Small electronics plants program their boards after assembly, and someone spends the shift carrying panels to a fixture. They need a six-axis collaborative arm on a cart that loads a board programming station, bought from a catalogue as one cell. The arm is also sold alone to labs and workshops, so it must stand dust and splashes and need few kinds of spares.

Panels wait on a shelf. Each is 180 x 180 x 1.6 mm, weighs 95 g, has three tooling holes of 5 to 6 mm and a 7 x 5 mm slot near its corners, and carries four boards with three contacts each on the underside. The station programs two panels at once while the arm is free for other work. It reads each panel's code, shows the result, and changes to another panel type with hand tools. If power fails, the arm must hold its pose and a person must be able to free the station by hand.

The site gives 230 V, 10 A and air at 6 bar. The arm bolts to customers' stands with four M8 screws on a 132 mm circle.

| Need | Target or limit |
|---|---|
| Arms a year | 3,000; cells built to order |
| Payload, with gripper | 5 kg |
| Reach, tool down | 850 mm |
| Joint speed | 180°/s |
| Repeatability | 0.1 mm |
| Arm's mass | 25 kg, a one-person lift |
| Arm's supply | 48 V, 200 W in usual work |
| Arm's protection | IP54 |
| Tool face | ISO 9409-1-50-4-M6 |
| Cell, arm parked | 1,000 wide, 1,650 deep, 2,100 mm high |
| Panel loading height | 800 to 1,000 mm |
| Force of the station's moving parts on a hand | 75 N |
| Pull by hand that must not free a panel during programming | 300 N |
| Air temperature | 5 to 40 °C |
| Arm's factory cost | 7,000 US dollars |

---

**What 5 kg at full stretch asks**

The shoulder is the hard joint. With links of 425 and 392.25 mm, and 94.65 mm more at the wrist, the payload hangs 912 mm from the shoulder axis with the tool down: 5 x 9.81 x 0.912 = 45 N m. Tilting the tool outward makes it 943 mm and 46 N m. I estimate another 55 N m for the arm's own links, to be confirmed by weighing. About 100 N m is needed just to hold still.

With the tool down, the reach from the base axis is √(912² + 109²) = 918 mm.

**Two joint sizes, three of each**

| Option | Result |
|---|---|
| Six joints, each sized for its axis | Lightest, but six castings and six drive boards at 3,000 a year each |
| One size throughout | Reducers and motors alone add 1.14 kg to each wrist joint, or 29 N m at the shoulder |
| Two sizes | 9,000 joints a year of each size; the wrists stay light |

The cost aim and the wish for few spares settle it: two sizes.

The links lie side by side, not in a fork. The forearm's axis is 121.2 mm beside the upper arm's, which leaves 121.2 - 43 - 37.5 = 40.7 mm between the tubes. The elbow can fold far back, though not through a full turn.

**Gearing and torque**

A planetary gear with 3 arcminutes of play would let the tool move 0.7 mm at 850 mm, against a target of 0.1. I take strain wave reducers, 101 to 1, with crossed roller bearings. An absolute encoder reads each output.

| | Axes 1 to 3 | Axes 4 to 6 |
|---|---|---|
| Needed to hold, worst axis | 100 N m | 7.5 N m, load at the tool face |
| Reducer's rating at 2,000 rpm | 67 N m | 7.8 N m |
| Joint's peak | 150 N m | 28 N m |
| Motor's peak x ratio x 0.75 efficiency | 15.6 A x 0.127 x 101 x 0.75 = 150 | 3.7 A x 0.10 x 101 x 0.75 = 28 |

The motor turns 30 x 101 = 3,030 rpm at 180°/s and is good for 3,100. Long work at full stretch with full payload exceeds the large reducer's rating, so programs must keep the average lower. The same holds at wrist 1 for a load centred 50 mm beyond the tool face: 5 x 9.81 x 0.163 = 8.0 N m, and 1.3 for the wrist's own links, make 9.3 against 7.8. The bearings' tilting capacity must be confirmed with their supplier.

The upper tube is 86 mm across, with 2.6 mm of wall at its bored ends. At 150 N m it sees 150,000 / 13,800 = 11 MPa, so stiffness matters more than strength.

**Holding without power**

A spring lifts a pin between the spokes of a star on the motor shaft. Stopping the rotor dead would overload the reducer, so the star slips between two dry linings. In a large joint that is 2 x 0.3 x 200 N x 0.0169 m x 101 = 205 N m, and 273 at friction 0.4. Both lie above the 150 N m peak and below the 284 that the reducer bears, the upper by only 4%, so the slip torque is tried on each joint, and the spring changed if it is too high.

**One frame for arm and station**

A loose cart could shift by more than the 1.5 mm that the panel pins' tapered tips can catch. The station's 6 mm table therefore reaches over the cart's rear rail, with screws and two 8 mm dowels 380 mm apart. Their holes are reamed through both pieces together. The price is that table and rail become a matched pair.

Both frames are 40 mm slotted profile. The shelf holds panels at 880 + 4 + 10 = 894 mm.

**Picking up a panel**

Station air would need a hose across three turning wrists. An electric pump on the gripper, fed from the tool socket, avoids that. Four cups hold 4 x 5 = 20 N, against 0.9 N of panel weight. Acetal stops and a plastic sole keep metal off the boards.

**Pressing panels on 24 probes**

The arm could press a panel down itself, but it would be tied up during programming. A hinged lid does it. Each panel lies on a sprung acetal carrier that goes down 6 mm, and the probes take up to 4.5 mm of that.

The probes ask 24 x 1.5 N x 0.18 m = 6.5 N m. Carrier springs, gas springs and friction bring this to about 16. One air cylinder gives 220 N x 0.098 m = 21.6 N m, which is 55 N at the handle. A second one like it would level the lid but double that force. With one at the left, I expect the right side to stand about 2.5 mm higher, so the latch eyes are 13 mm for 8 mm bolts.

Acetal grows more than the probe plate's laminate: 90e-6 x 208 mm x 20 K = 0.37 mm. One carrier hole is round; three are slots with 0.7 mm each way.

**Materials and processes**

| Pieces | Material | Process, and what it asks |
|---|---|---|
| Housings, elbow | Aluminium A356 | Gravity die cast, bored; even walls, cored inside |
| Joint lids | PP | Injection moulded; 2 mm wall, 1.5° draft |
| Arm flanges, end plates | Aluminium 6061-T6 | Turned and milled |
| Arm tubes | Aluminium 6061-T6 | Tube stock, ends bored for bonded spigots |
| Motor shafts, cable tubes | 42CrMo4, C45 | Turned, hardened, ground for seals and bearings |
| Brake pins | 16MnCr5 | Turned, case hardened, ground |
| Slide rings | PTFE | Turned, slit |
| Frames | 6063-T6 profile | Sawn, drilled, tapped |
| Panels, table, lid arms | Aluminium 5052-H32 | Laser cut; no tooling for cells built to order |
| Carriers, push blocks | Acetal | Milled; laser cut |
| Lid plate, side guards | Acrylic | Cut from sheet |

Milling housings from solid would suit a few hundred. At 9,000 of each size, casting saves the metal and the time.

Reducers, motors, bearings, encoders, solenoids, pump, cylinder, gas springs, latches, programmers, computer, monitor and pendant are bought.

**Wires and hoses**

The bus runs from board to board through each joint's hollow centre and takes up the turning as twist. At 200 W the base cable carries 200 / 48 = 4.2 A, on two AWG20 wires a pole.

The code reader's cable runs in a hose outside the arm. That keeps it out of the joints, but the hose bends too tightly with the upper arm laid nearly flat backward or the elbow bent far backward. Programs must avoid these poses.

**Assembly and repair**

Each joint is built and tested on the bench. Most joints go on by passing started screw heads through keyholes, twisting, and tightening through the open seam. A slit ring and a rubber band then close it. The upper arm's flanges take plain screws, and sealing compound on their seats. Boards and brake releases lie under the lids.

The fixture slides in from the rear, before the back is closed. Its cassette lifts out after four M6 screws and the cables.

**Check against the brief**

The model still lacks three things needed before release: the light curtain that vents the closer, a pressure regulator for the closer's opening side, and a place for the arm's control box within the cell's limit.

| Target | Verdict |
|---|---|
| 3,000 arms a year | Served by two shared joint sizes |
| 5 kg | Not shown: long holding rests on the motor's rated torque, 1.4 x 101 x 0.75 = 106 N m, against 100, of which 55 is estimated; the links must be weighed and the motor's heating worked out; life at full stretch, or with the load's centre more than about 10 mm beyond the tool face, to be tested, and larger reducers taken if the buyer's duty asks for them |
| 850 mm | Met: 918 |
| 180°/s | Within the motors' speed, 3,030 of 3,100 rpm; with full payload to be tested |
| 0.1 mm | To be tested |
| 25 kg | Met: 18.4 |
| 48 V, 200 W | Voltage met; usual power to be tested |
| 230 V, 10 A; 6 bar | Met: 12.5 x 48 + 2 x 24 + 150 = 798 W at the peak, before losses, of 2,300; the closer is reckoned at 6 bar |
| IP54 | To be tested; seals, bands and gaskets close each joint; the upper arm's flanges meet their ports without a gasket, so both are set in sealing compound, which has to be cleaned off at each repair; the base bracket, open underneath, needs the same on its stand |
| Stand and tool faces | Met: four M8 on 2 x 66 = 132 mm; four M6 on 50 mm, with a 31.5 mm recess |
| Cell's size | Missed: about 890 x 1,460 x 1,853 mm, without the arm's control box, which has a cabinet of its own; before release that needs a place within the limit too, perhaps inside the cart, since the station's stop button and main switch are reached under the shelf; the cart has 485 x 400 x 590 mm between its posts and rails, but the box's size, its cooling and the way of its six cables are still to be worked out |
| Loading height | Met: 894 mm on the shelf |
| 75 N | Missed: 55 at the handle, but 21.6 / 0.0835 = 259 under the rear push rods; the arm must pass through the open front, so before release the cell needs a light curtain that vents the closer as soon as a hand breaks it while the lid shuts; the lid's stopping time, which sets the curtain's distance, is still to be measured; opening, the 25 mm bore pushes 295 N, or 295 x 0.098 / 0.393 = 74 at the handle, and the gas springs add to it, so that side needs a pressure regulator |
| 300 N | Met: at most 323 N on one bolt good for 1,000; the lid can lift about 4 mm first, which may spoil a programming run; contact is to be tested with the lid pulled up, and the lid levelled and its eyes narrowed if it breaks |
| Two panels, arm free | Met: two nests, and the lid has its own cylinder |
| Code and result | Reader, monitor and signal tower are drawn; reading distance to be tested |
| Change of panel type | Met: cassette on four screws; push rods and shelf rests may have to be moved, and the gripper's stops exchanged |
| Power failure | A resting arm is held by its brakes, once each joint has turned up to 60° / 101 = 0.6°, which at full stretch adds up to 0.0104 x (912 + 487 + 95) = 15.5 mm; whether that counts as holding the pose must be asked of the buyer; how far a moving arm runs on is to be tested; air vents and bolts spring back, so the lid lifts by hand |
| 5 to 40 °C | Carriers met; the rest to be tested |
| 7,000 dollars | Not costed; served by two joint sizes, castings used without heat treatment, and no torque sensors |

design.py (build123d, millimetres) builds the pieces and their assembly, and ends with product, the parts list, where each made piece names the folder of its shop programs. Its other words: bodies: what moves as one, the first standing still; joins: how the copies of a body hold; joints: a tree, each at 0 in the pose drawn; stops: copies that meet at the end of a range; loops: pins that close a linkage; couples: gears, screws, belts and cables; followers: pushed along until they touch; springs: their two ends; order: each copy with the way it comes from, and how far; show: about six seconds of the product at work; yearly: how many are made in a year; spec: the ratings, loads, sizes and flows of such a product; drives: what moves each axis; tools: tool points with their payload; harnesses: wires and cables with their ends, holds and runs, cut to length; tolerances: datums, sizes and fits that matter, by piece. Part 1 of 6:

FILE: design.py
"""Six-axis collaborative arm (5 kg, 850 mm) on its cart, loading a board programming station."""
from functools import cache
from math import atan2, copysign, cos, degrees, hypot, pi, radians, sin, sqrt, tan
from types import SimpleNamespace as Sizes

from build123d import *


# ---------------------------------------------------------------- skeleton
SHOULDER_HEIGHT = 89.2
UPPER_ARM = 425
FOREARM = 392.25
SHOULDER_OFFSET = 135.7
WRIST_SIDE = 109.15  # axis 5 beside axis 1
WRIST_OFFSET = 94.65
TOOL_OFFSET = 82.3
ELBOW_OFFSET = SHOULDER_OFFSET + WRIST_OFFSET - WRIST_SIDE
BASE_TURN, SHOULDER_LEAN, ELBOW_BEND = 19.5, 19, 95
JOINT_RANGE, JOINT_SPEED, RATIO = 360, 180, 101

# ---------------------------------------------------------------- joints
# A joint's own frame: z along its axis, from the output to the lid; x along its side port.
PITCH = {2: 0.4, 2.5: 0.45, 3: 0.5, 4: 0.7, 5: 0.8, 6: 1, 8: 1.25, 10: 1.5, 12: 1.75}
CLEAR = {2: 2.4, 2.5: 2.7, 3: 3.4, 4: 4.5, 5: 5.5, 6: 6.6, 8: 9}
FINE_M8, WASHER_M6, NUT_M5, LUG_T = 0.75, 1.6, 5, 1
LEAD_IN = 0.5
FIT = 0.02  # a side, off a pilot
CLOSE_FIT = 0.005  # a side, off the pilots that centre wave generator and code rings: H6/h5
PLATE_FIT = 0.015  # a side, off the end plate's pilot in the stator bore: H7/g6
SKIRT_WALL = 1  # of the small end plate's pilot
BEARING_BOND = 0.011  # a side, for the retaining compound that holds the front bearing against the reducer's thrust
BOND = 0.03  # glue line
BAND_W, BAND_T, RING_W, RING_T, LIP = 5, 1, 2, 1.2, 2  # the turning seam
RIM_SLOPE = 21
GASKET_T, FOAM_T, RUBBER_T = 0.8, 1.2, 1  # a gasket's gap; lid and gripper gaskets before they are squeezed into it
LID_WALL, LID_DRAFT, BEAD_OUT, BEAD_H, LID_FLOOR, LID_WELL = 2, 1.5, 1.2, 3, 1.5, 6.4
ALIGN_DEPTH, ALIGN_SINK, ALIGN_LEN, ALIGN_NOTCH = 2.7, 0.1, 5, 3.1  # the alignment screw below a port's rim
STAR_GAP, STAR_T, STAR_SPOKES, WASHER_H, WASHER_SET = 1.2, 1.5, 6, 1, 0.2
LINING_T, LINING_W, SHAFT_FLAT, TUBE_FLAT, SEAL_LAND = 0.8, 3.5, 0.5, 0.2, 1.5
SOLENOID_D, SOLENOID_H, SPRING_H, SPRING_FREE, SPRING_D, SPRING_WIRE = 13, 14, 4, 10, 6, 0.4
SPACER_H, SPACER_STUD, COOLER_T, PAD_GAP, PAD_T, BOARD_T = 10, 10, 2, 1, 1.2, 1.6
PIN_D, PIN_HEAD, PIN_NECK, PIN_BUTTON, PIN_STROKE = 7, 8, (2, 3.6), (4, 1.2), 2.5
PIN_FLOAT, PIN_END_PLAY, CLAW_LIP, CLAW_ROOF = 0.45, 0.1, 0.9, 1.5  # the pin's button in the plunger's T-slot
SHIM_T = 0.3  # under the brake's disc spring; picked from 0.1 to 0.7 to suit each stack
BOARD_SPACER_D, BOARD_DOWEL, BEARING_FLANGE = 6, 2, (0.75, 0.8)
BOARD_BORE, BOARD_FLOAT = BOARD_DOWEL + 0.1, 0.2  # the board's hole and slot for the dowels
READER, AIR_GAP = (5, 8, 3), 0.5
CODE_HUB_H, CODE_HUB_WALL, CODE_SCREW_Z, MOTOR_SCREW_Z, CODE_SCREW_AT = 5.5, 3.2, 3.5, 1.6, 210
BUS, DOUBLE_BUS, FUSED = ["+48V", "GND", "A", "B"], ["+48V", "+48V", "GND", "GND", "A", "B"], "+48V_WRIST"  # the bus sockets' nets, from pin 1 on
# Each plug's pins in a row, its rows and its pitch. The Nano-Fits (10.7 and 8.8 over their corners) pass the large cable tube, the DF11 (7.8) the small one
PLUGS = {"Nano-Fit 2x3": (3, 2, 2.5), "Nano-Fit 2x2": (2, 2, 2.5), "Nano-Fit 3": (3, 1, 2.5), "DF11 2x2": (2, 2, 2), "JST XH 4": (4, 1, 2.5), "MR30": (3, 1, 3.5)}
TIE_POST_D, TIE_HOLE, TIE_HEAD = 3.6, 2.5, (4, 5, 4)

LARGE = Sizes(
    name="Large", r=59, inner=55, out=67.5, port=SHOULDER_OFFSET - 67.5, blend=1, rim=38.5,
    crown=68, crown_r=700, crown_tilt=5, shoulder=7, label=0,
    column_r=49, columns=(45, 135, 225, 315), posts=(35, 30, 30, 35),
    m=4, bolts=10, bolt_r=50, bolt_len=12, recess=56.5, play=0.07, recess_h=5, mouth=45, keyhole=9.6, twist=11.5,
    # reducer
    frame=25, seat=-31.5, gear_r=55, gear_len=33, ring_h=20, hat_h=3, gear_bolts=12, gear_bolt_r=51, gear_bolt_len=30,
    spline_r=42.5, teeth_r=31.5, out_bolts=12, out_bolt_r=38.5, out_bolt_len=10, roller=6, rollers=36,
    cam_h=12, cam_web=7, cam_m=3, cam_bolt_len=12, rated=67, peak=150, gear_grams=(520, 120, 480, 140, 50),
    # motor and shaft
    web=6, floor=12, hub=28, sleeve=46.5, stator_r=42.5, stack_z=-15, stack=13, winding=5.5, gap_r=31.5, rotor_bore=25.5,
    slots=18, poles=20, torque=1.4, kt=0.127, amps=11, peak_amps=15.6, motor_grams=(170, 125, 120),
    shaft_bore=9.5, seal=(32, 45, 4), front=(35, 47, 7), rear=(30, 42, 7), bearings=("ball bearing 6807-2RS", "ball bearing 6806-2RS"),
    plate_top=14, plate_h=9, plate_flange=4, skirt=0, plate_r=53.5, plate_flat=44.5,
    tube_r=8.5, tube_wall=1, tube_seal=(17, 35, 5), tube_bearing=(17, 23, 4), tube_unit="flanged ball bearing F6703-2RS",
    # brake, encoders and board; a spring has its thickness, free height, (fitted height) and force
    pin_r=34, pin_at=180, star_hub=21, spoke=6, clip=(1.5, 28.6, 5, 3.5), disc=(0.5, 1.25, 0.65, 200), shim=42, wave=(0.5, 3, 50),
    code_r=(22, 19), board_r=54, notch=(44, 14), lead_r=36.5, lead_at=335, lead_d=8, dowels_at=(54, 234),
    plug_h=16, arch=13, bus={"J1": DOUBLE_BUS, "J2": DOUBLE_BUS, "J5": [FUSED, *BUS[1:]]}, bundle=5.2, ties={"J1": (0, 22.5, 270), "J2": (38, 7, 320)},
    plugs={"J1": "Nano-Fit 2x3", "J2": "Nano-Fit 2x3", "J3": "MR30", "J5": "Nano-Fit 2x2"}, wire="AWG16", lead_pitch=2.1, lead_lengths=(98, 20),
    sockets={"J1": (0, 38, 0), "J2": (29, 17, 90), "J3": (0, -44, 0), "J4": (-34, 22, 180), "J5": (13, 37, 0)},
)
SMALL = Sizes(
    name="Small", r=37.5, inner=34, out=47.3, port=WRIST_OFFSET - 47.3, blend=1.6, rim=27.5,
    crown=61, crown_r=400, crown_tilt=0, shoulder=6, label=0.6,
    column_r=29, columns=(60, 180, 300), posts=(20, 20, 20),
    m=3, bolts=8, bolt_r=30.5, bolt_len=10, recess=35.5, play=0.03, recess_h=4.5, mouth=26.5, keyhole=7, twist=14,
    # reducer
    frame=14, seat=-22, gear_r=35, gear_len=23.5, ring_h=12, hat_h=2.5, gear_bolts=8, gear_bolt_r=32, gear_bolt_len=20,
    spline_r=25, teeth_r=18, out_bolts=8, out_bolt_r=22, out_bolt_len=8, roller=3.5, rollers=36,
    cam_h=8, cam_web=4, cam_m=2, cam_bolt_len=8, rated=7.8, peak=28, gear_grams=(165, 40, 150, 40, 15),
    # motor and shaft
    web=5, floor=9.5, hub=19, sleeve=28, stator_r=25, stack_z=-5.5, stack=14, winding=4, gap_r=17.5, rotor_bore=13,
    slots=12, poles=14, torque=0.42, kt=0.1, amps=1.5, peak_amps=3.7, motor_grams=(95, 28, 48),
    shaft_bore=5.5, seal=(19, 30, 4), front=(20, 32, 7), rear=(17, 26, 5), bearings=("ball bearing 6804-2RS", "ball bearing 6803-2RS"),
    plate_top=21, plate_h=7, plate_flange=5, skirt=1.5, plate_r=33, plate_flat=26,  # the flange's seat lies under the sloping rim at all three posts
    tube_r=5, tube_wall=0.9, tube_seal=(10, 22, 4), tube_bearing=(10, 15, 4), tube_unit="flanged ball bearing F6700-2RS",
    # brake, encoders and board
    pin_r=20, pin_at=120, star_hub=13, spoke=4, clip=(1, 16.2, 3.8, 2.3), disc=(0.3, 0.85, 0.4, 57), shim=25, wave=(0.3, 2, 28),
    code_r=(16, 12.5), board_r=33, notch=(25, 10), lead_r=21, lead_at=234, lead_d=5.5, dowels_at=(166, 314),
    plug_h=10, arch=9, bus={"J1": BUS, "J2": BUS}, bundle=3, ties={"J1": (-11.5, -10, 30), "J2": (20.5, 3, 310)},
    plugs={"J1": "DF11 2x2", "J2": "JST XH 4", "J3": "Nano-Fit 3"}, wire="AWG22", lead_pitch=1.2, lead_lengths=(62, 15),
    sockets={"J1": (-20.5, 0, 90), "J2": (18, 14, 90), "J3": (5, -25, 0), "J4": (4.5, 25.5, 270)},
)
for s in (LARGE, SMALL):
    s.face = -s.out - s.recess_h  # the output flange's mating face
    s.pilot = s.recess - s.play
    s.notch_r = s.r - ALIGN_SINK - ALIGN_LEN + ALIGN_NOTCH / 2
    s.lip_end = -s.out + RING_W + BAND_W - LIP
    s.spline_z = s.seat - s.gear_len
    s.ring_z = s.seat - s.hat_h - s.ring_h
    s.cam_z = s.spline_z + 1.5
    s.cam_seat = s.cam_z + s.tube_seal[2] + 0.5 + s.cam_m  # under the heads of the wave generator's screws
    s.nose = s.cam_seat + s.cam_web  # the shaft's front end
    s.nose_r, s.tail_r = s.seal[0] / 2, s.rear[0] / 2 - FIT  # the bearings slip over both ends
    s.cam_bolt_r = (s.nose_r + s.shaft_bore) / 2
    s.front_z = s.seat + s.seal[2] + SEAL_LAND
    s.hub_top = s.front_z + s.front[2]
    s.rear_z = s.plate_top - s.plate_h
    s.sleeve_top = s.plate_top - s.plate_flange
    s.star_z = s.plate_top + STAR_GAP
    s.clip_z = s.star_z + STAR_T + LINING_T + SHIM_T + s.disc[2]
    s.clip_top = s.clip_z + s.clip[0]
    s.cooler_z = s.plate_top + SPACER_H
    s.board_z = s.cooler_z + COOLER_T + PAD_GAP
    s.board_top = s.board_z + BOARD_T
    s.tube_bearing_z = s.cooler_z + COOLER_T + BEARING_FLANGE[1] - s.tube_bearing[2]
    s.shaft_top = s.tube_bearing_z - AIR_GAP
    s.code_z = s.board_top + READER[2] + AIR_GAP
    s.tube_top = s.code_z + CODE_HUB_H - 0.7
    s.port_thread = s.bolt_len - s.recess_h - s.m / 5 + 1.6 * PITCH[s.m]
    s.gear_thread = s.gear_bolt_len - s.ring_h - s.hat_h + 1.6 * PITCH[s.m]
    s.column_thread = SPACER_STUD - s.plate_flange + 1
    s.reader_r = [r - READER[0] / 2 for r in s.code_r]
    s.tie_h = s.plug_h + s.arch - s.bundle / 2

# ---------------------------------------------------------------- links
BASE_R, BASE_H, BASE_EDGE, BASE_NECK, BASE_SEAT = 74.5, SHOULDER_HEIGHT - LARGE.out, 12, 15, 7
BASE_BOLT_R, BASE_BOLT_D, BASE_POCKET_R, BASE_POCKET_FLARE = 66, 8.5, 6.8, 50
BASE_PIN_D, BASE_PIN_DEPTH = 8, 8.5
CABLE_D, CABLE_Z, GROMMET_D, INLET_AT = 7, 6.5, 9.5, 108  # the inlet lies midway between two screws of the base joint
EARTH_AT, EARTH_Z, EARTH_POCKET, EARTH_THREAD = 180, 9.5, 12, 6.2
UPPER_R, UPPER_WALL, UPPER_FLANGE, UPPER_COLLAR = 43, 3, 5, 3
FORE_WALL, SPIGOT, SPIGOT_WALL = 2, 22, 4  # the tubes are bonded on spigots
UPPER_SEAT, FORE_SEAT, CLOCK_PIN = 40.4, 35.8, (4, 8)  # the tubes' bored ends, and the dowels that set axes 2, 3 and 4 parallel
ELBOW_PORT, ELBOW_END, ELBOW_FULL, ELBOW_WALL = ELBOW_OFFSET - LARGE.out, 76, 0.62, 4
UPPER_TUBE = UPPER_ARM - 2 * (LARGE.port + UPPER_FLANGE + UPPER_COLLAR)
FORE_TUBE = FOREARM - ELBOW_END - SMALL.port - RING_W - BAND_W
# ISO 9409-1-50-4-M6
TOOL_H, TOOL_RIM_R, TOOL_RIM_H, TOOL_BOLT_R, TOOL_THREAD, TOOL_RECESS_R, TOOL_RECESS_H, TOOL_PIN_D = TOOL_OFFSET - SMALL.out, 31.5, 6.5, 25, 8.5, 15.75, 6, 6
TOOL_ROOM, TOOL_BOARD_R, TOOL_BOARD_SCREWS = 23, 26, [(0, 22.5), (0, -22.5)]
TOOL_LEDGE_R, TOOL_SOCKETS, TOOL_TIE, TOOL_TIE_H = 20, {"J1": (-1, -10, 90), "J2": (-10, 0, 90)}, (15, -3, 100), 7
TOOL_SOCKET_Z, TOOL_SOCKET_FLAT, TOOL_SOCKET_W = -14, 34.5, 14

# ---------------------------------------------------------------- gripper
ADAPTER_H, ADAPTER_SINK, ADAPTER_BOLTS = 27, 9, [(x, y) for x in (-8, 8) for y in (-24, 24)]  # beside the vacuum channel and its port
ADAPTER_DOWELS, DOWEL_DEPTH, KEY_PASSAGE = [(-TOOL_BOLT_R, 0), (TOOL_BOLT_R, 0)], 7, 11
YOKE, YOKE_SHIFT, YOKE_TAPER, YOKE_TIP, YOKE_THREAD = (206, 66, 10), 12, 10, 2.5, 7
YOKE_SCREWS = [(YOKE_SHIFT + x, 0) for x in (-54, 54)]
GRIP_L, GRIP_SHIFT, MANIFOLD_W, MANIFOLD_H, MANIFOLD_EDGE, TRAY_W, TRAY_H, TRAY_ROOF, TRAY_WALL = 265, 28, 70, 23, 1.5, 110, 17, 5, 8
TRAY_SLOT, TRAY_SLOTS = (44, 5), (-62, 62)  # in each leg, on both sides of its panel stop
SOLE_T, SOLE_WINDOW, SOLE_THREAD = 8, (170, 76), 9
SOLE_SCREWS = [(GRIP_SHIFT + x, y * (TRAY_W - TRAY_WALL) / 2) for x in (-122, 122) for y in (-1, 1)]
CUP_X, CUP_Y, CUP_H, CUP_STROKE, CHANNEL = 66, 22, 31, 2, (12, 4)
VACUUM_D, O_RING, O_RING_SEAT = 3, (5, 1.5), (8, 1.15)
TRAY_SCREWS = [(GRIP_SHIFT + x, y) for x in (-82, 0, 82) for y in (-28, 28)]
CUPS = [(GRIP_SHIFT + x, y) for x in (-CUP_X, CUP_X) for y in (-CUP_Y, CUP_Y)]
POCKETS, POCKET_DEPTH, POCKET_R = [(GRIP_SHIFT + x, 0, 40, 60) for x in (-108, 108)] + [(GRIP_SHIFT + 30, y, 48, 18) for y in (-21, 21)], 19, 6  # x, y, length, width
PUMP, PUMP_TOP, PUMP_SCREWS, PUMP_PORT_Z, PUMP_SINK, PUMP_THREAD = (60, 46, 42), 37, (-20, 20), -11, 23, 8.2
GRIP_STOP, GRIP_STOP_SCREWS, GRIP_STOP_Z, GRIP_FOOT = (64, 5, 6), (-24, 24), -9.5, 13
HOSE_D, STRAP_W, STRAP_T, EYE_WALL, EYE_POST = 22, 14, 2.5, 3, 10
# Each hose holder: the tube's radius, its place along the link and in degrees round it, the lift of its eye, and the eye's swivel and tilt.
HOLDERS = {"Upper arm ring strap": Sizes(r=UPPER_R, x=112, angle=6, lift=32, swivel=5, tilt=-40),
           "Upper arm strap": Sizes(r=UPPER_R, x=264, angle=6, lift=20, swivel=-33, tilt=-12),
           "Forearm strap": Sizes(r=SMALL.r, x=100, angle=2, lift=20, swivel=18, tilt=0),
           "Reader strap": Sizes(r=SMALL.r, x=315, angle=2, lift=20, swivel=0, tilt=0)}
CODE_READER = (26, 30, 18)  # its head's diameter and length, and its tail's length

# ---------------------------------------------------------------- cart and station
P, SLOT, SLOT_LIP, CORE_D, CORE_THREAD, KEY_HOLE = 40, 8.2, 4.5, 6.8, 20, 7  # 40 x 40 profile, slot 8
CART_W, CART_D, DECK_Z, CART_FOOT, LOW_RAIL_Z = 565, 480, 880, 32, 228
CART_X, CART_Y, TOP_RAIL_Z = (CART_W - P) / 2, (CART_D - P) / 2, DECK_Z - P / 2
SHEET_T, MOUNT_W, MOUNT_T, CROSS_Y = 3, 220, 20, 90  # mounting plate on two cross rails
MOUNT_Z = DECK_Z + SHEET_T + MOUNT_T
DECK_CABLE, GROMMET_HOLE = (-46, 143), 22.5
HOSE_ANCHOR, ANCHOR_Z, ANCHOR_FOOT, ANCHOR_SCREWS, READER_OUTLET = (150, 252), 13, 4, [(-22, 0), (22, 0)], (10, 350)  # on the table's tongue
SHELF_L, SHELF_T, SHELF_D, SHELF_SCREW_X = 238, 4, 464, 85
SHELF_X = CART_W / 2 + SHELF_L / 2
PANEL, PANEL_X, PANEL_Y, REST_H = (180, 180, 1.6), -5, -45, 10
PANEL_HOLES = [(-75, -75), (75, -75), (75, 75), (-65, 75)]  # the last is out of square, so that a panel goes on one way only
REST_SPIGOT, REST_PIN, PROBE_TRAVEL = (6, 3.5), (4.8, 7), 4.5
SHELF_PIN, SHELF_RESTS, SHELF_SENSOR = (50, 60), [(PANEL_X + x, PANEL_Y + y) for x, y in PANEL_HOLES], (50, -20)
STATION_X, STATION_Y, STATION_FOOT, STATION_TOP, GUARD_RAIL_Z = (-346, 420), (285, 1075), 52, 1642, 1600
STATION_MID = (sum(STATION_X) / 2, sum(STATION_Y) / 2)
STATION_W, STATION_D = STATION_X[1] - STATION_X[0] - P, STATION_Y[1] - STATION_Y[0] - P  # between the posts
TABLE_T, FOOT_PLATE_T, HANGER_T = 6, 16, 4
# Cart and station are one frame: the table's tongue is screwed and dowelled to the cart's top, and two plates join the low rails
DOCK_W, DOCK_SCREWS_X, DOCK_PIN_X, DOCK_PIN, DOCK_PLATE, DOCK_PLATE_X = 480, (100, 160, 220), 190, (8, 32), (80, 97), 150
BLOCK, BLOCK_SCREW, PANEL_GAP = (25, 24, 22), 13.5, 2
MESH_HOLE, MESH_PITCH = 10, 15
PENDANT = Sizes(left=-163, right=158, top=945, bottom=707, knee=825, heel=134, depth=50, gap=6, screen=(246, 185), screen_at=(-14.5, 828), stop=(136, 843), power=(136, 897))
PENDANT_SCREWS, PENDANT_PADS, STUD_NECK, HANGER_SLOT = [(-70, 915), (70, 915)], [(-40, 860), (40, 860)], 7, 10
MONITOR, MONITOR_AT, VESA = (400, 334, 38), (38, 1600), 100
TOWER_X, TOWER_D, TOWER_FOOT, TOWER_TIER = 368, 60, 62, 54
CONTROLS_X, STOP_Z, SWITCH_Z, FLAP_Z, AIR_Z, LAMP_Z, LAMP_D = 345, 735, 632, 387, 298, 678, 12
SLOT_COVER_Z, SLOT_COVER_L = 462, 58
EARTH_X, MAINS_X, MAINS_DEPTH, MAINS_CLAMP_X, EARTH_INSET, EARTH_LINK_X = 230, (-12, -36), 38, 280, 110, 55
RELAY, RELAY_X, STOP_LINK_X, ROBOT_LINK_X, RELAY_FOOT, RELAY_BOLTS, VALVE = (45, 75, 100), 180, 120, 90, 4, [(-36, 0), (36, 0)], (34, 34, 50)
FOLD_T, FLOOR, FLOOR_LIP = 2, (620, STATION_W + P + 20), 20  # the cabinet's floor lies on the low side rails, and leaves a gap for cables at front and rear
COMPUTER, COMPUTER_AT, SUPPLY, SUPPLY_AT, UNIT_INSET = (220, 160, 80), (-60, 760), (100, 160, 40), (230, 560), 15

# ---------------------------------------------------------------- fixture
# It stands on z = 0, with its front toward -y. Points on its side plates are (y, z); the lid's pieces are built shut, about the hinge.
FIXTURE, FIXTURE_AT, PLATE_T, PILLAR = (580, 460, 88), (10, 630), 10, 20
FIXTURE_TOP = FIXTURE[2] + PLATE_T
PILLAR_X, PILLAR_Y, PILLAR_THREAD, HOOD_SCREWS_Z, HOOD_GAP = FIXTURE[0] / 2 - FOLD_T - PILLAR / 2, 140, 12, (24, 64), 0.5
FIXTURE_OUTLET, OUTLET_HOLE, TOP_WINDOW = (-150, 160), 80, ((-207, 207), (-135, 65))
LID_HINGE, LID_OPEN, LID_END, LID_GRIP, LID_HALF, ARM_W, HANDLE_D = (180, 206), 80, -298, (-393, -42), 246, 24, 22
HINGE_PIN, HINGE_BUSH, CHEEK_GAP = (10, 32), (13, 10, 16, 1.5), 2  # the bush's diameter and length, and its flange's
CHEEK_Y, CHEEK_TOP, CHEEK_SCREWS_Y, EDGE_THREAD = (130, 228), 226, (142, 214), 12
CHEEK_X = (LID_HALF - CHEEK_GAP - PLATE_T, LID_HALF + PLATE_T + CHEEK_GAP)
BEAM, BEAM_AT, BEAM_SCREWS = (10, 25), (200, 163), (-7, 7)
LID_STOP_Y, LID_STOP_PAD, LID_STOP_SCREWS_Y = (58, 126), (62, 80), (68, 117)
BUFFER, BUFFER_AT, BUFFER_SEAT, HORN_W = (15, 15, 10), 75, 18, 20  # the open lid's buffer: diameter, height and stud; its place along the arm; its horn
RAIL_W, BAR_W, BAR_H, RAIL_END, ARM_SCREWS_Y = 12, 20, 16, -70, (LID_END, LID_END + 25, -115)
PRESSURE_END, PRESSURE_NOTCH = -60, (214, -136)
PRESSURE_SCREWS = [(i * (LID_HALF - RAIL_W / 2), y) for i in (-1, 1) for y in (-250, -200, -150)] + [(x, LID_END) for x in (-150, 0, 150)]
SHOULDER_D, SHOULDER_THREAD, EYE_PLAY, CLOSER_STUD = 8, 11, 0.2, (22, 22)  # shoulder screws to ISO 7379
# A strut: the face that its pins stand on, their length, its pin on the frame and on the lid, its eyes' diameter, and the radius and length of its tube and of its rod.
GAS = Sizes(face=CHEEK_X[0], pin=16, foot=(158, 110), head=(-85, 2), eye=15, tube=(7.5, 101), rod=(3, 98))
CLOSER = Sizes(face=LID_HALF + PLATE_T + CLOSER_STUD[1], pin=12, foot=(100, 114), head=(-125, 110), eye=18, tube=(13.5, 188), rod=(5, 160))
CLOSER_FORCE, CLOSER_PORTS = 220, [(x, -CLOSER.tube[0], 34) for x in (5, -5)]
CLOSER_SWITCH, SWITCH_CLIP, SHUT_SWITCH_Z = (6, 5, 22), (1.5, 12, 20), 55  # a reed switch at each end of the closer's travel; its clip's wall, width and mouth
CLOSER_SPANS = [(Vector(LID_HINGE) + Vector(CLOSER.head).rotate(Axis.Z, -angle) - Vector(CLOSER.foot)).length for angle in (0, LID_OPEN)]
CLOSER_STROKE = round(CLOSER_SPANS[1] - CLOSER_SPANS[0], 2)
LATCH, LATCH_X, LATCH_BOLT, BOLT_D, BOLT_L, BOLT_STROKE, LATCH_SCREWS = (22, 32, 66), 278.5, (-365, -60), 8, 20, 9, [(0, -11), (0, 11)]
LATCH_EYE, LATCH_EYE_D = (LATCH_BOLT[0], LATCH_BOLT[1] - 1.5), 13  # the bolt enters with the tongue from 1 low to 4 high
LATCH_Y, BOLT_Z = LID_HINGE[0] + LATCH_BOLT[0], LID_HINGE[1] + LATCH_BOLT[1] - FIXTURE_TOP
LID_VALVE, LID_VALVE_AT, VALVE_SCREWS, VALVE_PORTS, VALVE_PORT_D = (40, 120, 60), (-266, -10), [(0, -45), (0, 45)], [(5, 0), (-11, 0)], 10
VALVE_INPUTS = [(-11, -16), (-11, -32)]  # sockets for the closer's switches
# The exchangeable cassette has two nests. From below, each is a frame, a probe plate, and a sprung carrier on which the panel lies.
CASSETTE_W, CASSETTE_Y, CASSETTE_KEY, CASSETTE_PLAY, CASSETTE_WINDOW = 464, (-170, 134), (224, 20, 20), 0.2, 120
CASSETTE_SCREWS, KEY_SCREWS = [(x, y) for x in (-205, 205) for y in (-155, 123)], [(x, CASSETTE_Y[0] + CASSETTE_KEY[1] / 2) for x in (-80, 80)]
NEST_X, NEST_W, NEST_Y, NEST_WINDOW = (-115, 115), 216, (-140, 115), ((-90, 90), (-129, 102))
CARRIER, CARRIER_WINDOW, CARRIER_PILLAR, CARRIER_PRESS, CARRIER_TRAVEL = (212, 212, 6), (50, 37), 20, 6, 6.4
CARRIER_SPRING = Sizes(wire=0.6, outer=10, coils=6, free=21, fitted=CARRIER_PILLAR - CARRIER[2])
PUSH_BLOCK, PUSH_BLOCK_SCREWS, BLOCK_THREAD = (18, 10, REST_H + PANEL[2]), (-4.5, 4.5), 7  # the panel sensor looks past its end
PANEL_SENSOR, SENSOR_AT, SENSOR_SCREWS, SENSOR_HOLE = (48, 16, 34), (-66, -121), (-18, 18), 12
PROGRAMMER, PROGRAMMER_DROP, PROGRAMMER_LUG, PROBE_TAIL, PROBE_D = (170, 110, 30), 40, 8, 6, 2
PUSH_ROD_D, PUSH_TIP, PUSH_ROD_THREAD = 7, 4, 7
PUSH_ROD = LID_HINGE[1] - BAR_H / 2 - PLATE_T - (FIXTURE_TOP + 3 * PLATE_T + CARRIER_PILLAR + PUSH_BLOCK[2] - CARRIER_PRESS)


# ---------------------------------------------------------------- features
UP = (Align.CENTER, Align.CENTER, Align.MIN)


def polar(r, angle):
    return r * cos(radians(angle)), r * sin(radians(angle))


def circle_of(r, count, start=0.5):
    """Evenly spaced points, the first so many steps from +x."""
    return [polar(r, (k + start) * 360 / count) for k in range(count)]


def corners(x, y):
    return [(i * x, j * y) for i in (-1, 1) for j in (-1, 1)]


def outline(points, plane=Plane.XZ):
    """A closed sketch through points; a third number rounds that corner."""
    with BuildSketch(plane, mode=Mode.PRIVATE) as sketch:
        Polygon(*[p[:2] for p in points], align=None)
        for u, v, r in (p for p in points if len(p) == 3):
            fillet(sketch.vertices().sort_by_distance((u, v, 0))[0], r)
    return sketch.sketch


def turned(profile):
    with BuildPart() as piece:
        revolve(outline(profile), Axis.Z)
    return piece.part


def ring_profile(inner, outer, low, high, edge=0):
    if not edge:
        return [(inner, low), (outer, low), (outer, high), (inner, high)]
    return [(inner + edge, low), (outer - edge, low), (outer, low + edge), (outer, high - edge), (outer - edge, high), (inner + edge, high), (inner, high - edge), (inner, low + edge)]


def rods(points, d, start, end, plane=Plane.XY, mode=Mode.ADD):
    with Locations(*[plane.location * Pos(x, y, min(start, end)) for x, y in points]):
        Cylinder(d / 2, abs(end - start), align=UP, mode=mode)


def holes(points, d, start, end, plane=Plane.XY):
    rods(points, d, start, end, plane, Mode.SUBTRACT)


def slots_toward(anchor, points, width, travel):
    """A sketch of slots that point at a round hole; each lets its pin lie so much nearer or farther."""
    with BuildSketch(mode=Mode.PRIVATE) as flat:
        for x, y in points:
            with Locations((x, y)):
                SlotCenterToCenter(2 * travel, width, degrees(atan2(y - anchor[1], x - anchor[0])))
    return flat.sketch


def tap_drill(m):
    return {8: 6.8, 12: 10.2}.get(m, round(m - PITCH[m], 2))


def tapped(points, m, start, end, plane=Plane.XY):
    """Blind threads, with the tap drill's run-on."""
    holes(points, m, start, end, plane)
    holes(points, tap_drill(m), end, end + copysign(1.6 * PITCH[m], end - start), plane)


def block(x, y, z, mode=Mode.ADD):
    """A box between two values on each axis."""
    with Locations((sum(x) / 2, sum(y) / 2, sum(z) / 2)):
        Box(*(abs(b - a) for a, b in (x, y, z)), mode=mode)


def plate(sketch, thickness):
    with BuildPart() as piece:
        extrude(sketch, thickness, dir=(0, 0, 1))
    return piece.part


MIDDLE = [(0, 0)]


# ---------------------------------------------------------------- housings and lids
def port_plane(s):
    """On a housing's port: z out of it, x toward its alignment screw."""
    return Plane((s.port, 0, 0), (0, 0, 1), (1, 0, 0))


def rim_plane(s, lift=0):
    return Plane(Pos(0, 0, s.rim + lift) * Rot(0, -RIM_SLOPE, 0))


def port_seat(s, plane=Plane.XY):
    """What every port has: the recess that centres a flange, its threads, and the alignment screw's thread."""
    section = Plane(plane.origin, plane.x_dir, -plane.y_dir)
    recess = [(0, -s.recess_h), (s.recess, -s.recess_h), (s.recess, -LEAD_IN), (s.recess + 2 * LEAD_IN, LEAD_IN), (0, LEAD_IN)]
    revolve(outline(recess, section), Axis(plane.origin, plane.z_dir), mode=Mode.SUBTRACT)
    tapped(circle_of(s.bolt_r, s.bolts), s.m, -s.recess_h, -s.recess_h - s.port_thread, plane)
    holes([(0, -ALIGN_DEPTH)], 3, s.recess - 1, s.r + 2, Plane(plane.origin, plane.y_dir, plane.x_dir))


def tee(s, low, high):
    """The skin of a housing: a barrel, and a port of the same diameter that flows out of it without a crease."""
    count, wrap, swell, tension = 50, 97, 0.3, 0.75
    turns = [2 * pi * (k + 0.5) / count for k in range(count)]
    feet = [Vector(*polar(s.r, wrap * cos(a) * (1 + swell / 5 * sin(a) ** 2)), (s.r + s.blend) * sin(a) * (1 + swell * cos(a) ** 2)) for a in turns]
    ribs = []
    for k, (a, foot) in enumerate(zip(turns, feet)):
        mouth = Vector(s.port, s.r * cos(a), s.r * sin(a))
        crease = Vector(s.r * hypot(sin(a), swell * cos(a) ** 2), mouth.Y, mouth.Z)
        leaving = Vector(foot.X, foot.Y, 0).cross(feet[(k + 1) % count] - feet[k - 1]).normalized()
        ribs.append((foot, foot + leaving * (crease - foot).length * tension, mouth + (crease - mouth) * tension, mouth))
    rows = [[a * (1 - t) ** 3 + b * 3 * t * (1 - t) ** 2 + c * 3 * t * t * (1 - t) + d * t**3 for a, b, c, d in ribs] for t in (k / 8 for k in range(9))]
    blend = Shell.make_loft([Wire([Edge.make_spline(row, periodic=True, parameters=list(range(count + 1)))]) for row in rows]).face()
    root, end = sorted((e for e in blend.edges() if e.is_closed), key=lambda e: e.bounding_box().min.X)
    barrel = Solid.make_cylinder(s.r, high - low, Plane((0, 0, low), (-1, 0, 0), (0, 0, 1))).faces()
    side = barrel.filter_by(GeomType.CYLINDER)[0].make_holes([Wire([root])])
    return Solid(Shell([side, blend, Face(Wire([end])), *barrel.filter_by(GeomType.PLANE)]))


def housing_room(s, reach=5):
    """The cored inside behind the bulkhead: round the bearing hub, the motor sleeve and its ribs, and out through the port"""
    top, ring, floor, coil = s.r + s.blend + reach + 5, s.port - s.recess_h - s.port_thread - 3, s.seat + s.floor, s.stator_r - 1.2
    with BuildPart() as room:
        rods(MIDDLE, 2 * s.inner, s.seat, top)
        revolve(outline([(0, 0), (0, s.inner - 1), (ring, s.inner - 1, 3), (ring, s.mouth), (s.port + reach, s.mouth), (s.port + reach, 0)]), Axis.X)
        core = [(0, -s.out), (s.r - 0.5, -s.out), (s.r - 0.5, floor), (s.sleeve, floor, 2), (s.sleeve, s.sleeve_top), (coil, s.sleeve_top),
                (coil, s.seat + s.web, 2), (s.hub, s.seat + s.web, 2), (s.hub, s.hub_top), (0, s.hub_top)]
        revolve(outline(core), Axis.Z, mode=Mode.SUBTRACT)
        with Locations(*[Rot(0, 0, a) for a in s.columns]):
            block((s.stator_r + 1, s.r + 12), (-3.5, 3.5), (s.seat, s.sleeve_top), Mode.SUBTRACT)
    return room.part.solids().sort_by(SortBy.VOLUME)[-1]


def housing(s):
    with BuildPart() as piece:
        add(tee(s, s.lip_end, s.r + 8))
        split(bisect_by=rim_plane(s), keep=Keep.BOTTOM)
        add(housing_room(s), mode=Mode.SUBTRACT)
        c, bearing, stator, land = LEAD_IN, s.front[1] / 2 + BEARING_BOND, s.stator_r + BOND, s.seal[1] / 2 - SEAL_LAND
        bores = [(0, s.lip_end), (s.gear_r + c, s.lip_end), (s.gear_r, s.lip_end + c), (s.gear_r, s.seat), (s.seal[1] / 2 + c, s.seat), (s.seal[1] / 2, s.seat + c),
                 (s.seal[1] / 2, s.front_z - SEAL_LAND), (land, s.front_z - SEAL_LAND), (land, s.front_z),
                 (bearing, s.front_z), (bearing, s.hub_top - c), (bearing + c, s.hub_top), (bearing + c, s.stack_z),
                 (stator, s.stack_z), (stator, s.sleeve_top - c), (stator + c, s.sleeve_top), (0, s.sleeve_top)]
        revolve(outline(bores), Axis.Z, mode=Mode.SUBTRACT)
        revolve(outline(ring_profile(s.r - BAND_T, s.r + 1, s.lip_end, s.lip_end + LIP)), Axis.Z, mode=Mode.SUBTRACT)  # the band's seat
        tapped(circle_of(s.gear_bolt_r, s.gear_bolts, 0), s.m, s.seat, s.seat + s.gear_thread)
        tapped([polar(s.column_r, a) for a in s.columns], 3, s.sleeve_top, s.sleeve_top - s.column_thread)
        port_seat(s, port_plane(s))
    return piece.part


def lid_dome(s, wall=0):
    """A drafted drum under a shallow crown, with a round shoulder; the large crown rises toward the port."""
    low, foot, top, draft = s.rim - s.r * tan(radians(RIM_SLOPE)) - 2, s.r + 0.3 - wall, s.crown - wall, tan(radians(LID_DRAFT))
    edge = (foot - (s.crown - low) * draft, top - foot**2 / (2 * s.crown_r))
    with BuildPart() as dome:
        with BuildSketch(Plane.XZ.rotated((0, 0, 90))) as section:
            with BuildLine():
                Polyline((0, top), (0, low), (foot, low), edge)
                TangentArc((0, top), edge, tangent=(1, 0))
            make_face()
            fillet(section.vertices().sort_by_distance(edge)[0], s.shoulder - wall)
        revolve(axis=Axis.Z)
        if s.label:  # the flat for the type label
            split(bisect_by=Plane((s.label - foot, 0, low), z_dir=(1, 0, -draft)))
        if s.crown_tilt:
            add(dome.solid().transform_geometry(Matrix([[1, 0, 0, 0], [0, 1, 0, 0], [tan(radians(s.crown_tilt)), 0, 1, 0]])), mode=Mode.REPLACE)
    return dome.part


def lid_seats(s):
    """Where the lid's bosses stand on their posts."""
    return [(*polar(s.column_r, a), s.board_top + post) for a, post in zip(s.columns, s.posts)]


def lid_outside(s):
    """The lid as the cavity forms it: dome, bead and screw wells."""
    rim, stretch = rim_plane(s).offset(GASKET_T), 1 / cos(radians(RIM_SLOPE))
    with BuildPart() as piece:
        for lift, out in ((0, BEAD_OUT), (BEAD_H, BEAD_OUT - 0.2), (BEAD_H + 0.9, BEAD_OUT - 0.9), (BEAD_H + 1.4, -2)):
            with BuildSketch(rim_plane(s, lift)):
                Ellipse((s.r + out) * stretch, s.r + out)
        loft(ruled=True)
        add(lid_dome(s))
        split(bisect_by=rim)
        with Locations(*[(x, y, z + LID_FLOOR) for x, y, z in lid_seats(s)]):
            Cone(LID_WELL / 2, LID_WELL / 2 + 0.5, 15, align=UP, mode=Mode.SUBTRACT)
    return piece.part


def lid_inside(s):
    """The room that the core forms, round the screw bosses"""
    with BuildPart() as room:
        add(lid_dome(s, LID_WALL))
        for a, seat in zip(s.columns, lid_seats(s)):
            with BuildSketch(Plane(Pos(seat) * Rot(0, 0, a))):
                SlotCenterPoint((6, 0), (0, 0), LID_WELL + 2.6)
            extrude(amount=15, taper=-LID_DRAFT, mode=Mode.SUBTRACT)
        with Locations(*lid_seats(s)):
            Cylinder(CLEAR[3] / 2, LID_FLOOR, align=UP)
    return room.part


def lid(s):
    with BuildPart() as piece:
        add(lid_outside(s))
        add(lid_inside(s), mode=Mode.SUBTRACT)
    return piece.part


def lid_gasket(s):
    stretch = 1 / cos(radians(RIM_SLOPE))
    with BuildSketch() as flat:
        Ellipse((s.r + 0.4) * stretch, s.r + 0.4)
        Ellipse(s.inner * stretch, s.inner, mode=Mode.SUBTRACT)
    return plate(flat.sketch, FOAM_T)


def slide_ring_profile(s):
    seat, top = s.r - BAND_T, RING_W + BAND_W - LIP
    return [(seat - RING_T, 0.1), (s.r, 0.1), (s.r, RING_W), (seat, RING_W), (seat, top), (seat - RING_T, top)]


def slide_ring(s):
    with BuildPart() as piece:
        revolve(outline(slide_ring_profile(s)), Axis.Z)
        block((0, s.r + 1), (-0.5, 0.5), (0, BAND_W + RING_W), Mode.SUBTRACT)  # slit, to open it round the closed seam
    return piece.part


def band(s):
    return turned(ring_profile(s.r - BAND_T - 0.3, s.r + 0.2, 0, BAND_W))


# ---------------------------------------------------------------- inside a joint
def alignment_notch(s):
    with BuildSketch(mode=Mode.PRIVATE) as notch:
        SlotCenterPoint((s.r, 0), (s.notch_r, 0), ALIGN_NOTCH)
    return notch.sketch


def keyholes(s, face):
    """The next link's screw heads pass the wide ends and are twisted into the slots; the alignment screw enters the notch."""
    with BuildSketch(Plane.XY.offset(face)) as cuts:
        with PolarLocations(0, s.bolts, 180 / s.bolts):
            SlotArc(Edge.make_circle(s.bolt_r, start_angle=0, end_angle=s.twist), CLEAR[s.m])
        with PolarLocations(s.bolt_r, s.bolts, 180 / s.bolts + s.twist):
            Circle(s.keyhole / 2)
        add(alignment_notch(s))
    extrude(cuts.sketch, s.recess_h, dir=(0, 0, 1), mode=Mode.SUBTRACT)


def output_flange_profile(s):
    c, rim, hub, top, bore = LEAD_IN, s.pilot, s.bolt_r - s.keyhole / 2 - 0.3, s.spline_z + 2, s.tube_r - s.tube_wall
    return [(bore + c, s.face), (rim - c, s.face), (rim, s.face + c), (rim, -s.out), (hub, -s.out), (hub, top), (s.spline_r + c, top), (s.spline_r, top - c), (s.spline_r, s.spline_z),
            (s.tube_r + BOND + c, s.spline_z), (s.tube_r + BOND, s.spline_z - c), (s.tube_r + BOND, s.face + 1.5), (bore, s.face + 1.5), (bore, s.face + c)]


def output_flange(s):
    with BuildPart() as piece:
        revolve(outline(output_flange_profile(s)), Axis.Z)
        keyholes(s, s.face)
        holes(circle_of(s.out_bolt_r, s.out_bolts, 0), CLEAR[s.m], s.face, s.spline_z)
        holes(circle_of(s.out_bolt_r, s.out_bolts, 0), 2 * s.m, s.face, s.face + s.m + 0.2)
    return piece.part


def cable_tube_profile(s):
    return ring_profile(s.tube_r - s.tube_wall, s.tube_r - CLOSE_FIT, s.face + 1.5, s.tube_top, 0.3)


def cable_tube(s):
    """Hardened and ground, as the track of the inner seal and the seat of its bearing; the code ring's set screw bears on the flat."""
    with BuildPart() as piece:
        revolve(outline(cable_tube_profile(s)), Axis.Z)
        block((s.tube_r - TUBE_FLAT, s.tube_r + 1), (-s.tube_r, s.tube_r), (s.code_z + 1, s.tube_top), Mode.SUBTRACT)
    return piece.part


def motor_shaft_profile(s):
    c, front, rotor, rear, top = LEAD_IN, s.front[0] / 2 + 0.005, s.rotor_bore - BOND, s.rear[0] / 2 + 0.005, s.shaft_top
    low, high, seat_top = s.stack_z - 2, s.stack_z + s.stack + 2, s.rear_z + s.rear[2]
    return [(s.shaft_bore, s.nose), (s.nose_r - c, s.nose), (s.nose_r, s.nose + c), (s.nose_r, s.front_z - SEAL_LAND), (front, s.front_z), (front, s.hub_top),
            (front + 1.5, s.hub_top), (front + 1.5, low - 1), (rotor + 1.5, low - 1), (rotor + 1.5, low), (rotor, low), (rotor, high - c), (rotor - c, high),
            (rear + 1.2, high), (rear + 1.2, s.rear_z), (rear, s.rear_z), (rear, seat_top), (s.tail_r, seat_top + c),
            (s.tail_r, s.clip_z - 0.1), (s.clip[1] / 2, s.clip_z - 0.1), (s.clip[1] / 2, s.clip_top), (s.tail_r, s.clip_top), (s.tail_r, top - 0.3), (s.tail_r - 0.3, top), (s.shaft_bore, top)]


def cam_thread(s):
    return s.cam_bolt_len - s.cam_web + 1


def motor_shaft(s):
    with BuildPart() as piece:
        revolve(outline(motor_shaft_profile(s)), Axis.Z)
        tapped(circle_of(s.cam_bolt_r, 4), s.cam_m, s.nose, s.nose + cam_thread(s))
        for i in (-1, 1):  # flats, for the friction washers and the code ring
            block((i * (s.tail_r - SHAFT_FLAT), i * s.rotor_bore), (-s.tail_r, s.tail_r), (s.star_z - 2 * LINING_T, s.shaft_top), Mode.SUBTRACT)
    return piece.part


def end_plate_profile(s):
    c, pilot, seat, lip = LEAD_IN, s.stator_r + BOND - PLATE_FIT, s.rear[1] / 2, s.rear[1] / 2 - 2
    floor, tip = s.rear_z + s.rear[2] + WASHER_H, s.rear_z - s.skirt
    skirt = [(pilot - SKIRT_WALL, s.rear_z), (pilot - SKIRT_WALL, tip)] if s.skirt else []  # it lengthens the pilot, outside the winding
    return [(seat + c, s.rear_z), *skirt, (pilot - c, tip), (pilot, tip + c), (pilot, s.sleeve_top), (s.plate_r, s.sleeve_top), (s.plate_r, s.plate_top),
            (lip, s.plate_top), (lip, floor), (seat, floor), (seat, s.rear_z + c)]

def end_plate(s):
    with BuildPart() as piece:
        revolve(outline(end_plate_profile(s)), Axis.Z)
        split(bisect_by=Plane.YZ.offset(s.plate_flat), keep=Keep.BOTTOM)  # the wires' way down to the port
        holes([polar(s.column_r, a) for a in s.columns], CLEAR[3], s.sleeve_top, s.plate_top)
        holes([polar(s.pin_r, s.pin_at)], PIN_D, s.rear_z, s.plate_top)
        holes([polar(s.lead_r, s.lead_at)], s.lead_d, s.rear_z, s.plate_top)
    return piece.part


def lead_grommet(s):
    r, low = s.lead_d / 2, -s.plate_h
    return turned([(r - 0.5, low), (r, low), (r + 0.1, low + 1), (r + 0.1, 0), (r + 0.8, 0), (r + 0.8, 0.6), (r - 0.5, 0.6)])


def brake_collar_profile(s):
    return ring_profile(s.rear[0] / 2 + 0.05, s.rear[0] / 2 + 1.6, s.rear_z + s.rear[2], s.star_z - LINING_T)


def brake_collar(s):
    return turned(brake_collar_profile(s))


def friction_washer(s):
    """Keyed by the shaft's flats, with its lining toward the star."""
    with BuildSketch() as bore:
        Circle(s.tail_r + 0.1)
        Rectangle(2 * (s.tail_r - SHAFT_FLAT + 0.05), 3 * s.tail_r, mode=Mode.INTERSECT)
    with BuildSketch() as flat:
        Circle(s.rear[0] / 2 + LINING_W)
        add(bore.sketch, mode=Mode.SUBTRACT)
    return plate(flat.sketch, LINING_T)


def brake_star(s):
    tip = s.pin_r - 1.9  # passes the pin's neck and meets its head
    with BuildSketch() as flat:
        with PolarLocations(tip / 2, STAR_SPOKES):
            Rectangle(tip + 1, s.spoke)
        Circle(tip, mode=Mode.INTERSECT)
        Circle(s.star_hub)
        fillet(flat.vertices(), 0.8)
        Circle(s.rear[0] / 2 + 0.1, mode=Mode.SUBTRACT)
    return plate(flat.sketch, STAR_T)


def brake_shim(s):
    return turned(ring_profile(s.rear[0] / 2 + 0.05, s.shim / 2, 0, SHIM_T))


def brake_pin_profile():
    """The end plate's bore alone guides the head; the button hangs in the solenoid's plunger."""
    r, neck, button, under = PIN_D / 2 - 0.03, PIN_NECK[0] / 2, PIN_BUTTON[0] / 2, PIN_HEAD + PIN_NECK[1]
    top = under + PIN_BUTTON[1]
    return [(0, 0), (r - LEAD_IN, 0), (r, LEAD_IN), (r, PIN_HEAD - 0.3), (r - 0.3, PIN_HEAD), (neck, PIN_HEAD), (neck, under), (button, under), (button, top - 0.3), (button - 0.3, top), (0, top)]


def make_brake_pin():
    return turned(brake_pin_profile())


def make_brake_spring():
    return turned(ring_profile(SPRING_D / 2 - SPRING_WIRE, SPRING_D / 2, 0, SPRING_H))


def make_solenoid():
    r, h = SOLENOID_D / 2, SOLENOID_H
    return turned([(2.3, -COOLER_T), (4, -COOLER_T), (4, 0), (r, 0), (r, h - 0.5), (r - 0.5, h), (2.3, h), (2.3, 9 + PIN_STROKE), (3.6, 9 + PIN_STROKE), (3.6, 4), (2.3, 4)])


def make_solenoid_plunger():
    """Its claw has a T-slot, in which the brake pin floats sideways."""
    roof, cap, claw = STAR_GAP - AIR_GAP + PIN_NECK[1] + PIN_BUTTON[1] - SPACER_H - COOLER_T, SOLENOID_H + SPRING_H, PIN_D / 2
    ledge = roof - PIN_BUTTON[1] - PIN_END_PLAY
    low, high = ledge - CLAW_LIP, roof + CLAW_ROOF
    with BuildPart() as piece:
        revolve(outline([(0, low), (claw, low), (claw, high), (2.25, high), (2.25, 4), (3.5, 4), (3.5, 9), (2.25, 9), (2.25, cap), (3.5, cap), (3.5, cap + 1.5), (0, cap + 1.5)]), Axis.Z)
        for (d, _), floor in ((PIN_NECK, low), (PIN_BUTTON, ledge)):
            block((-PIN_D, PIN_D), (-d / 2 - PIN_FLOAT, d / 2 + PIN_FLOAT), (floor, roof), Mode.SUBTRACT)
    return piece.part


def board_dowels(s):
    return [polar(s.column_r, a) for a in s.dowels_at]


def deck_outline(s, middle, pin, post, dowel, tie):
    """Cooling plate, pad and board share this outline, with its ways for the port's wires, the motor's leads and the solenoid."""
    with BuildSketch() as flat:
        Circle(s.board_r)
        SlotCenterPoint(polar(s.board_r, s.lead_at), polar(s.lead_r, s.lead_at), s.lead_d + 0.5, mode=Mode.SUBTRACT)
        with Locations((s.board_r, 0)):
            RectangleRounded(2 * (s.board_r - s.notch[0]), s.notch[1], 3, mode=Mode.SUBTRACT)
        fillet(flat.vertices().filter_by(lambda v: abs(hypot(v.X, v.Y) - s.board_r) < 0.01), 1.5)
        Circle(middle, mode=Mode.SUBTRACT)
        with Locations(polar(s.pin_r, s.pin_at)):
            Circle(pin / 2, mode=Mode.SUBTRACT)
        with Locations(*[polar(s.column_r, a) for a in s.columns]):
            Circle(post / 2, mode=Mode.SUBTRACT)
        with Locations(*board_dowels(s)):
            Circle(dowel / 2, mode=Mode.SUBTRACT)
        with Locations(*[spot[:2] for spot in s.ties.values()]):
            Circle(tie / 2, mode=Mode.SUBTRACT)
    return flat.sketch


def with_windows(s, sketch):
    """Windows for the motor encoder's reader and for the sockets' pins."""
    with BuildSketch() as flat:
        add(sketch)
        with Locations((s.reader_r[0], 0)):
            RectangleRounded(READER[0] + 1.5, READER[1] + 2, 1, mode=Mode.SUBTRACT)
        for ref, plug in s.plugs.items():
            (pins, rows, pitch), (x, y, turn) = PLUGS[plug], s.sockets[ref]
            with Locations((x, y)):
                RectangleRounded(pins * pitch + 1.5, rows * (pitch + 1.5), 1.9, turn, mode=Mode.SUBTRACT)
    return flat.sketch


def cooling_plate(s):
    return plate(with_windows(s, deck_outline(s, s.tube_bearing[1] / 2, 8, CLEAR[3], BOARD_DOWEL, TIE_POST_D)), COOLER_T)


def thermal_pad(s):
    """It ends inside the spacers, which take the posts' clamp."""
    with BuildSketch() as flat:
        add(with_windows(s, deck_outline(s, s.tube_bearing[1] / 2 + 1.2, SOLENOID_D + 1, CLEAR[3], BOARD_DOWEL, TIE_POST_D)))
        Circle(s.column_r - BOARD_SPACER_D / 2 - 0.5, mode=Mode.INTERSECT)
    return plate(flat.sketch, PAD_T)


def drive_board(s):
    """A round hole locates it on one dowel; a slot on the other keeps it from turning."""
    first, second = board_dowels(s)
    with BuildSketch() as flat:
        add(deck_outline(s, s.tube_r + 1.3, SOLENOID_D + 1, CLEAR[3], BOARD_BORE, TIE_HOLE))
        add(slots_toward(first, [second], BOARD_BORE, BOARD_FLOAT), mode=Mode.SUBTRACT)
    return plate(flat.sketch, BOARD_T)


def make_board_spacer():
    return turned(ring_profile(CLEAR[3] / 2, BOARD_SPACER_D / 2, 0, PAD_GAP))


def tie_post(height):
    """It snaps into the board; a cable tie goes through its eye and round the wires that lie along x on top."""
    (length, width, head), r, neck = TIE_HEAD, TIE_POST_D / 2, TIE_HOLE / 2 - 0.05
    with BuildPart() as piece:
        revolve(outline([(0, -BOARD_T - 1.8), (neck - 0.2, -BOARD_T - 1.8), (neck + 0.35, -BOARD_T), (neck, -BOARD_T), (neck, 0), (r, 0), (r, height - head), (0, height - head)]), Axis.Z)
        block((-length / 2, length / 2), (-width / 2, width / 2), (height - head, height))
        block((-1.4, 1.4), (-width, width), (height - 2.7, height - 1.2), Mode.SUBTRACT)
        block((-0.4, 0.4), (-r, r), (-BOARD_T - 3, 3), Mode.SUBTRACT)
    return piece.part


def motor_code_ring(s):
    """It stops on the circlip, and its set screw bears on a flat of the shaft."""
    with BuildPart() as piece:
        revolve(outline(ring_profile(s.rear[0] / 2, s.code_r[0], 0, s.cooler_z - AIR_GAP - s.clip_top, 0.3)), Axis.Z)
        holes([(0, MOTOR_SCREW_Z)], 2, 0, s.code_r[0], Plane.YZ)
    return piece.part


def output_code_ring(s):
    """Its sleeve stops on the tube's bearing, which sets the reader's gap; its rounded lip guards the wires. With its set screw slack it lifts off, and frees the board."""
    bore, hub, top, foot = s.tube_r - s.tube_wall, s.tube_r + CODE_HUB_WALL, CODE_HUB_H, s.tube_bearing_z + s.tube_bearing[2] - s.code_z
    with BuildPart() as piece:
        revolve(outline([(s.tube_r, foot), (s.tube_r + 0.7, foot), (s.tube_r + 0.7, 0), (s.code_r[1], 0), (s.code_r[1], 2), (hub, 2), (hub, top + 1),
                         (bore, top + 1, 0.8), (bore, top), (s.tube_r, top)]), Axis.Z)
        holes([(0, CODE_SCREW_Z)], 2, 0, hub, Plane.YZ)
    return piece.part


def make_encoder_reader():
    with BuildPart() as piece:
        Box(*READER, align=UP)
        chamfer(piece.edges().group_by(Axis.Z)[-1], 0.3)
    return piece.part


def race(s, r):
    """The vee that the crossed rollers run in, where it meets the radius r."""
    pitch, z, half = s.spline_r + 0.4, s.seat - s.hat_h - 0.4 * s.ring_h, s.roller / sqrt(2) + 0.04
    side = half - abs(r - pitch)
    return [(r, z - side), (pitch + copysign(half, r - pitch), z), (r, z + side)]


def reducer_outer_ring(s):
    inner, top, seal = s.spline_r + 0.8, s.seat - s.hat_h, s.roller * 0.6
    with BuildPart() as piece:
        revolve(outline([(s.spline_r + seal, s.ring_z), (s.gear_r - CLOSE_FIT, s.ring_z), (s.gear_r - CLOSE_FIT, top), (inner, top), *race(s, inner)[::-1], (inner, s.ring_z + seal), (s.spline_r + seal, s.ring_z + seal)]), Axis.Z)
        holes(circle_of(s.gear_bolt_r, s.gear_bolts, 0), CLEAR[s.m], s.ring_z, top)
    return piece.part


def reducer_rollers(s):
    pitch, z = s.spline_r + 0.4, race(s, s.spline_r)[1][1]
    with BuildPart() as piece:
        revolve(outline(ring_profile(pitch - 0.2, pitch + 0.4, z - s.roller * 0.8, z + s.roller * 0.8)), Axis.Z)  # cage
        with Locations(*[Rot(0, 0, (k + 0.5) * 360 / s.rollers) * Pos(pitch, 0, z) * Rot(0, 45 + 90 * (k % 2), 0) for k in range(s.rollers)]):
            Cylinder(s.roller / 2, s.roller - 0.2)
    return piece.part


def flexspline(s):
    brim, low, web = s.spline_r + 2, s.seat - s.hat_h, s.seat - 1
    with BuildPart() as piece:
        revolve(outline([(s.teeth_r - 0.6, s.spline_z + 1), (s.teeth_r, s.spline_z + 1), (s.teeth_r, web - 0.6), (brim, web - 0.6), (brim, low), (s.gear_r - CLOSE_FIT, low),
                         (s.gear_r - CLOSE_FIT, s.seat - LEAD_IN), (s.gear_r - LEAD_IN, s.seat), (brim, s.seat), (brim, web), (s.teeth_r - 0.6, web)]), Axis.Z)
        holes(circle_of(s.gear_bolt_r, s.gear_bolts, 0), CLEAR[s.m], low, s.seat)
    return piece.part


def circular_spline(s):
    r, top = s.spline_r - FIT, s.seat - s.hat_h - 0.5
    with BuildPart() as piece:
        revolve(outline([(s.teeth_r + 0.05, s.spline_z), (r - LEAD_IN, s.spline_z), (r, s.spline_z + LEAD_IN), *race(s, r), (r, top), (s.teeth_r + 1.5, top),
                         (s.teeth_r + 1.5, s.cam_z + s.cam_h), (s.teeth_r + 0.05, s.cam_z + s.cam_h)]), Axis.Z)
        holes(circle_of(s.out_bolt_r, s.out_bolts, 0), s.m, s.spline_z, s.spline_z + 2 * s.m)
    return piece.part


def wave_generator(s):
    top, pilot, hub, bore = s.cam_z + s.cam_h, s.nose_r + CLOSE_FIT, s.nose_r + 3.5, s.shaft_bore - 0.3
    with BuildPart() as piece:
        revolve(outline([(bore, s.cam_z), (s.teeth_r - 0.65, s.cam_z), (s.teeth_r - 0.65, top), (hub, top), (hub, s.nose + 3), (pilot, s.nose + 3), (pilot, s.nose), (bore, s.nose)]), Axis.Z)
        holes(MIDDLE, s.tube_seal[1], s.cam_z, s.cam_z + s.tube_seal[2])
        holes(MIDDLE, 2 * (s.cam_bolt_r + s.cam_m + 0.25), s.cam_z, s.cam_seat)
        holes(circle_of(s.cam_bolt_r, 4), CLEAR[s.cam_m], s.cam_z, s.nose)
    return piece.part


def lip_seal(shaft, seat, width):
    mid, back = (shaft + seat) / 2, seat + min(0.1 * (seat - shaft), 0.4)
    return turned([(shaft + 0.4, 0), (back, 0), (back, width), (mid + 0.4, width), (mid, width / 2), (shaft + 0.5, width), (shaft - 0.05, 0.8 * width)])


def shaft_seal(s):
    return lip_seal(s.seal[0] / 2, s.seal[1] / 2, s.seal[2])


def tube_seal(s):
    """It turns with the wave generator, and keeps the reducer's grease out of the hollow shaft."""
    return lip_seal(s.tube_seal[0] / 2, s.tube_seal[1] / 2, s.tube_seal[2])


def output_seal(s):
    return lip_seal(s.spline_r, s.spline_r + 0.6 * s.roller, 0.6 * s.roller)


def bearing_ring(size, outer):
    """The inner ring carries the row of balls, which runs in the outer ring's groove."""
    bore, od, width = size
    part = bore / 2 + (od - bore) / 5 + 0.03 * outer
    track = [(part, 0.3 * width), (part + 0.2 * width, 0.5 * width), (part, 0.7 * width)]
    ring = ring_profile(*((part, od / 2) if outer else (bore / 2, part)), 0, width, 0.3)
    return turned(ring[:7] + track[::-1] + ring[7:] if outer else ring[:3] + track + ring[3:])


def flanged_ring(size):
    (_, od, width), (rim, t) = size, BEARING_FLANGE
    with BuildPart() as piece:
        add(bearing_ring(size, True))
        revolve(outline(ring_profile(od / 2 - 0.5, od / 2 + rim, width - t, width)), Axis.Z)
    return piece.part


def stator(s):
    with BuildPart() as piece:
        revolve(outline(ring_profile(s.gap_r, s.stator_r, 0, s.stack)), Axis.Z)
        with PolarLocations(s.gap_r, s.slots, 180 / s.slots):
            Box(2.4, 1.2, s.stack, align=UP, mode=Mode.SUBTRACT)
    return piece.part


def end_winding(s):
    inner, outer, c = s.gap_r + 1.3, s.stator_r - 2.2, 0.2 * s.winding
    with BuildPart() as piece:
        revolve(outline([(inner, 0), (outer, 0), (outer, s.winding - c), (outer - c, s.winding), (inner + c, s.winding), (inner, s.winding - c)]), Axis.Z)
        with Locations((0, 0, s.winding / 4)), PolarLocations(s.lead_r, s.slots, s.lead_at + 180 / s.slots):
            Box(12, 1, s.winding, align=UP, mode=Mode.SUBTRACT)
    return piece.part
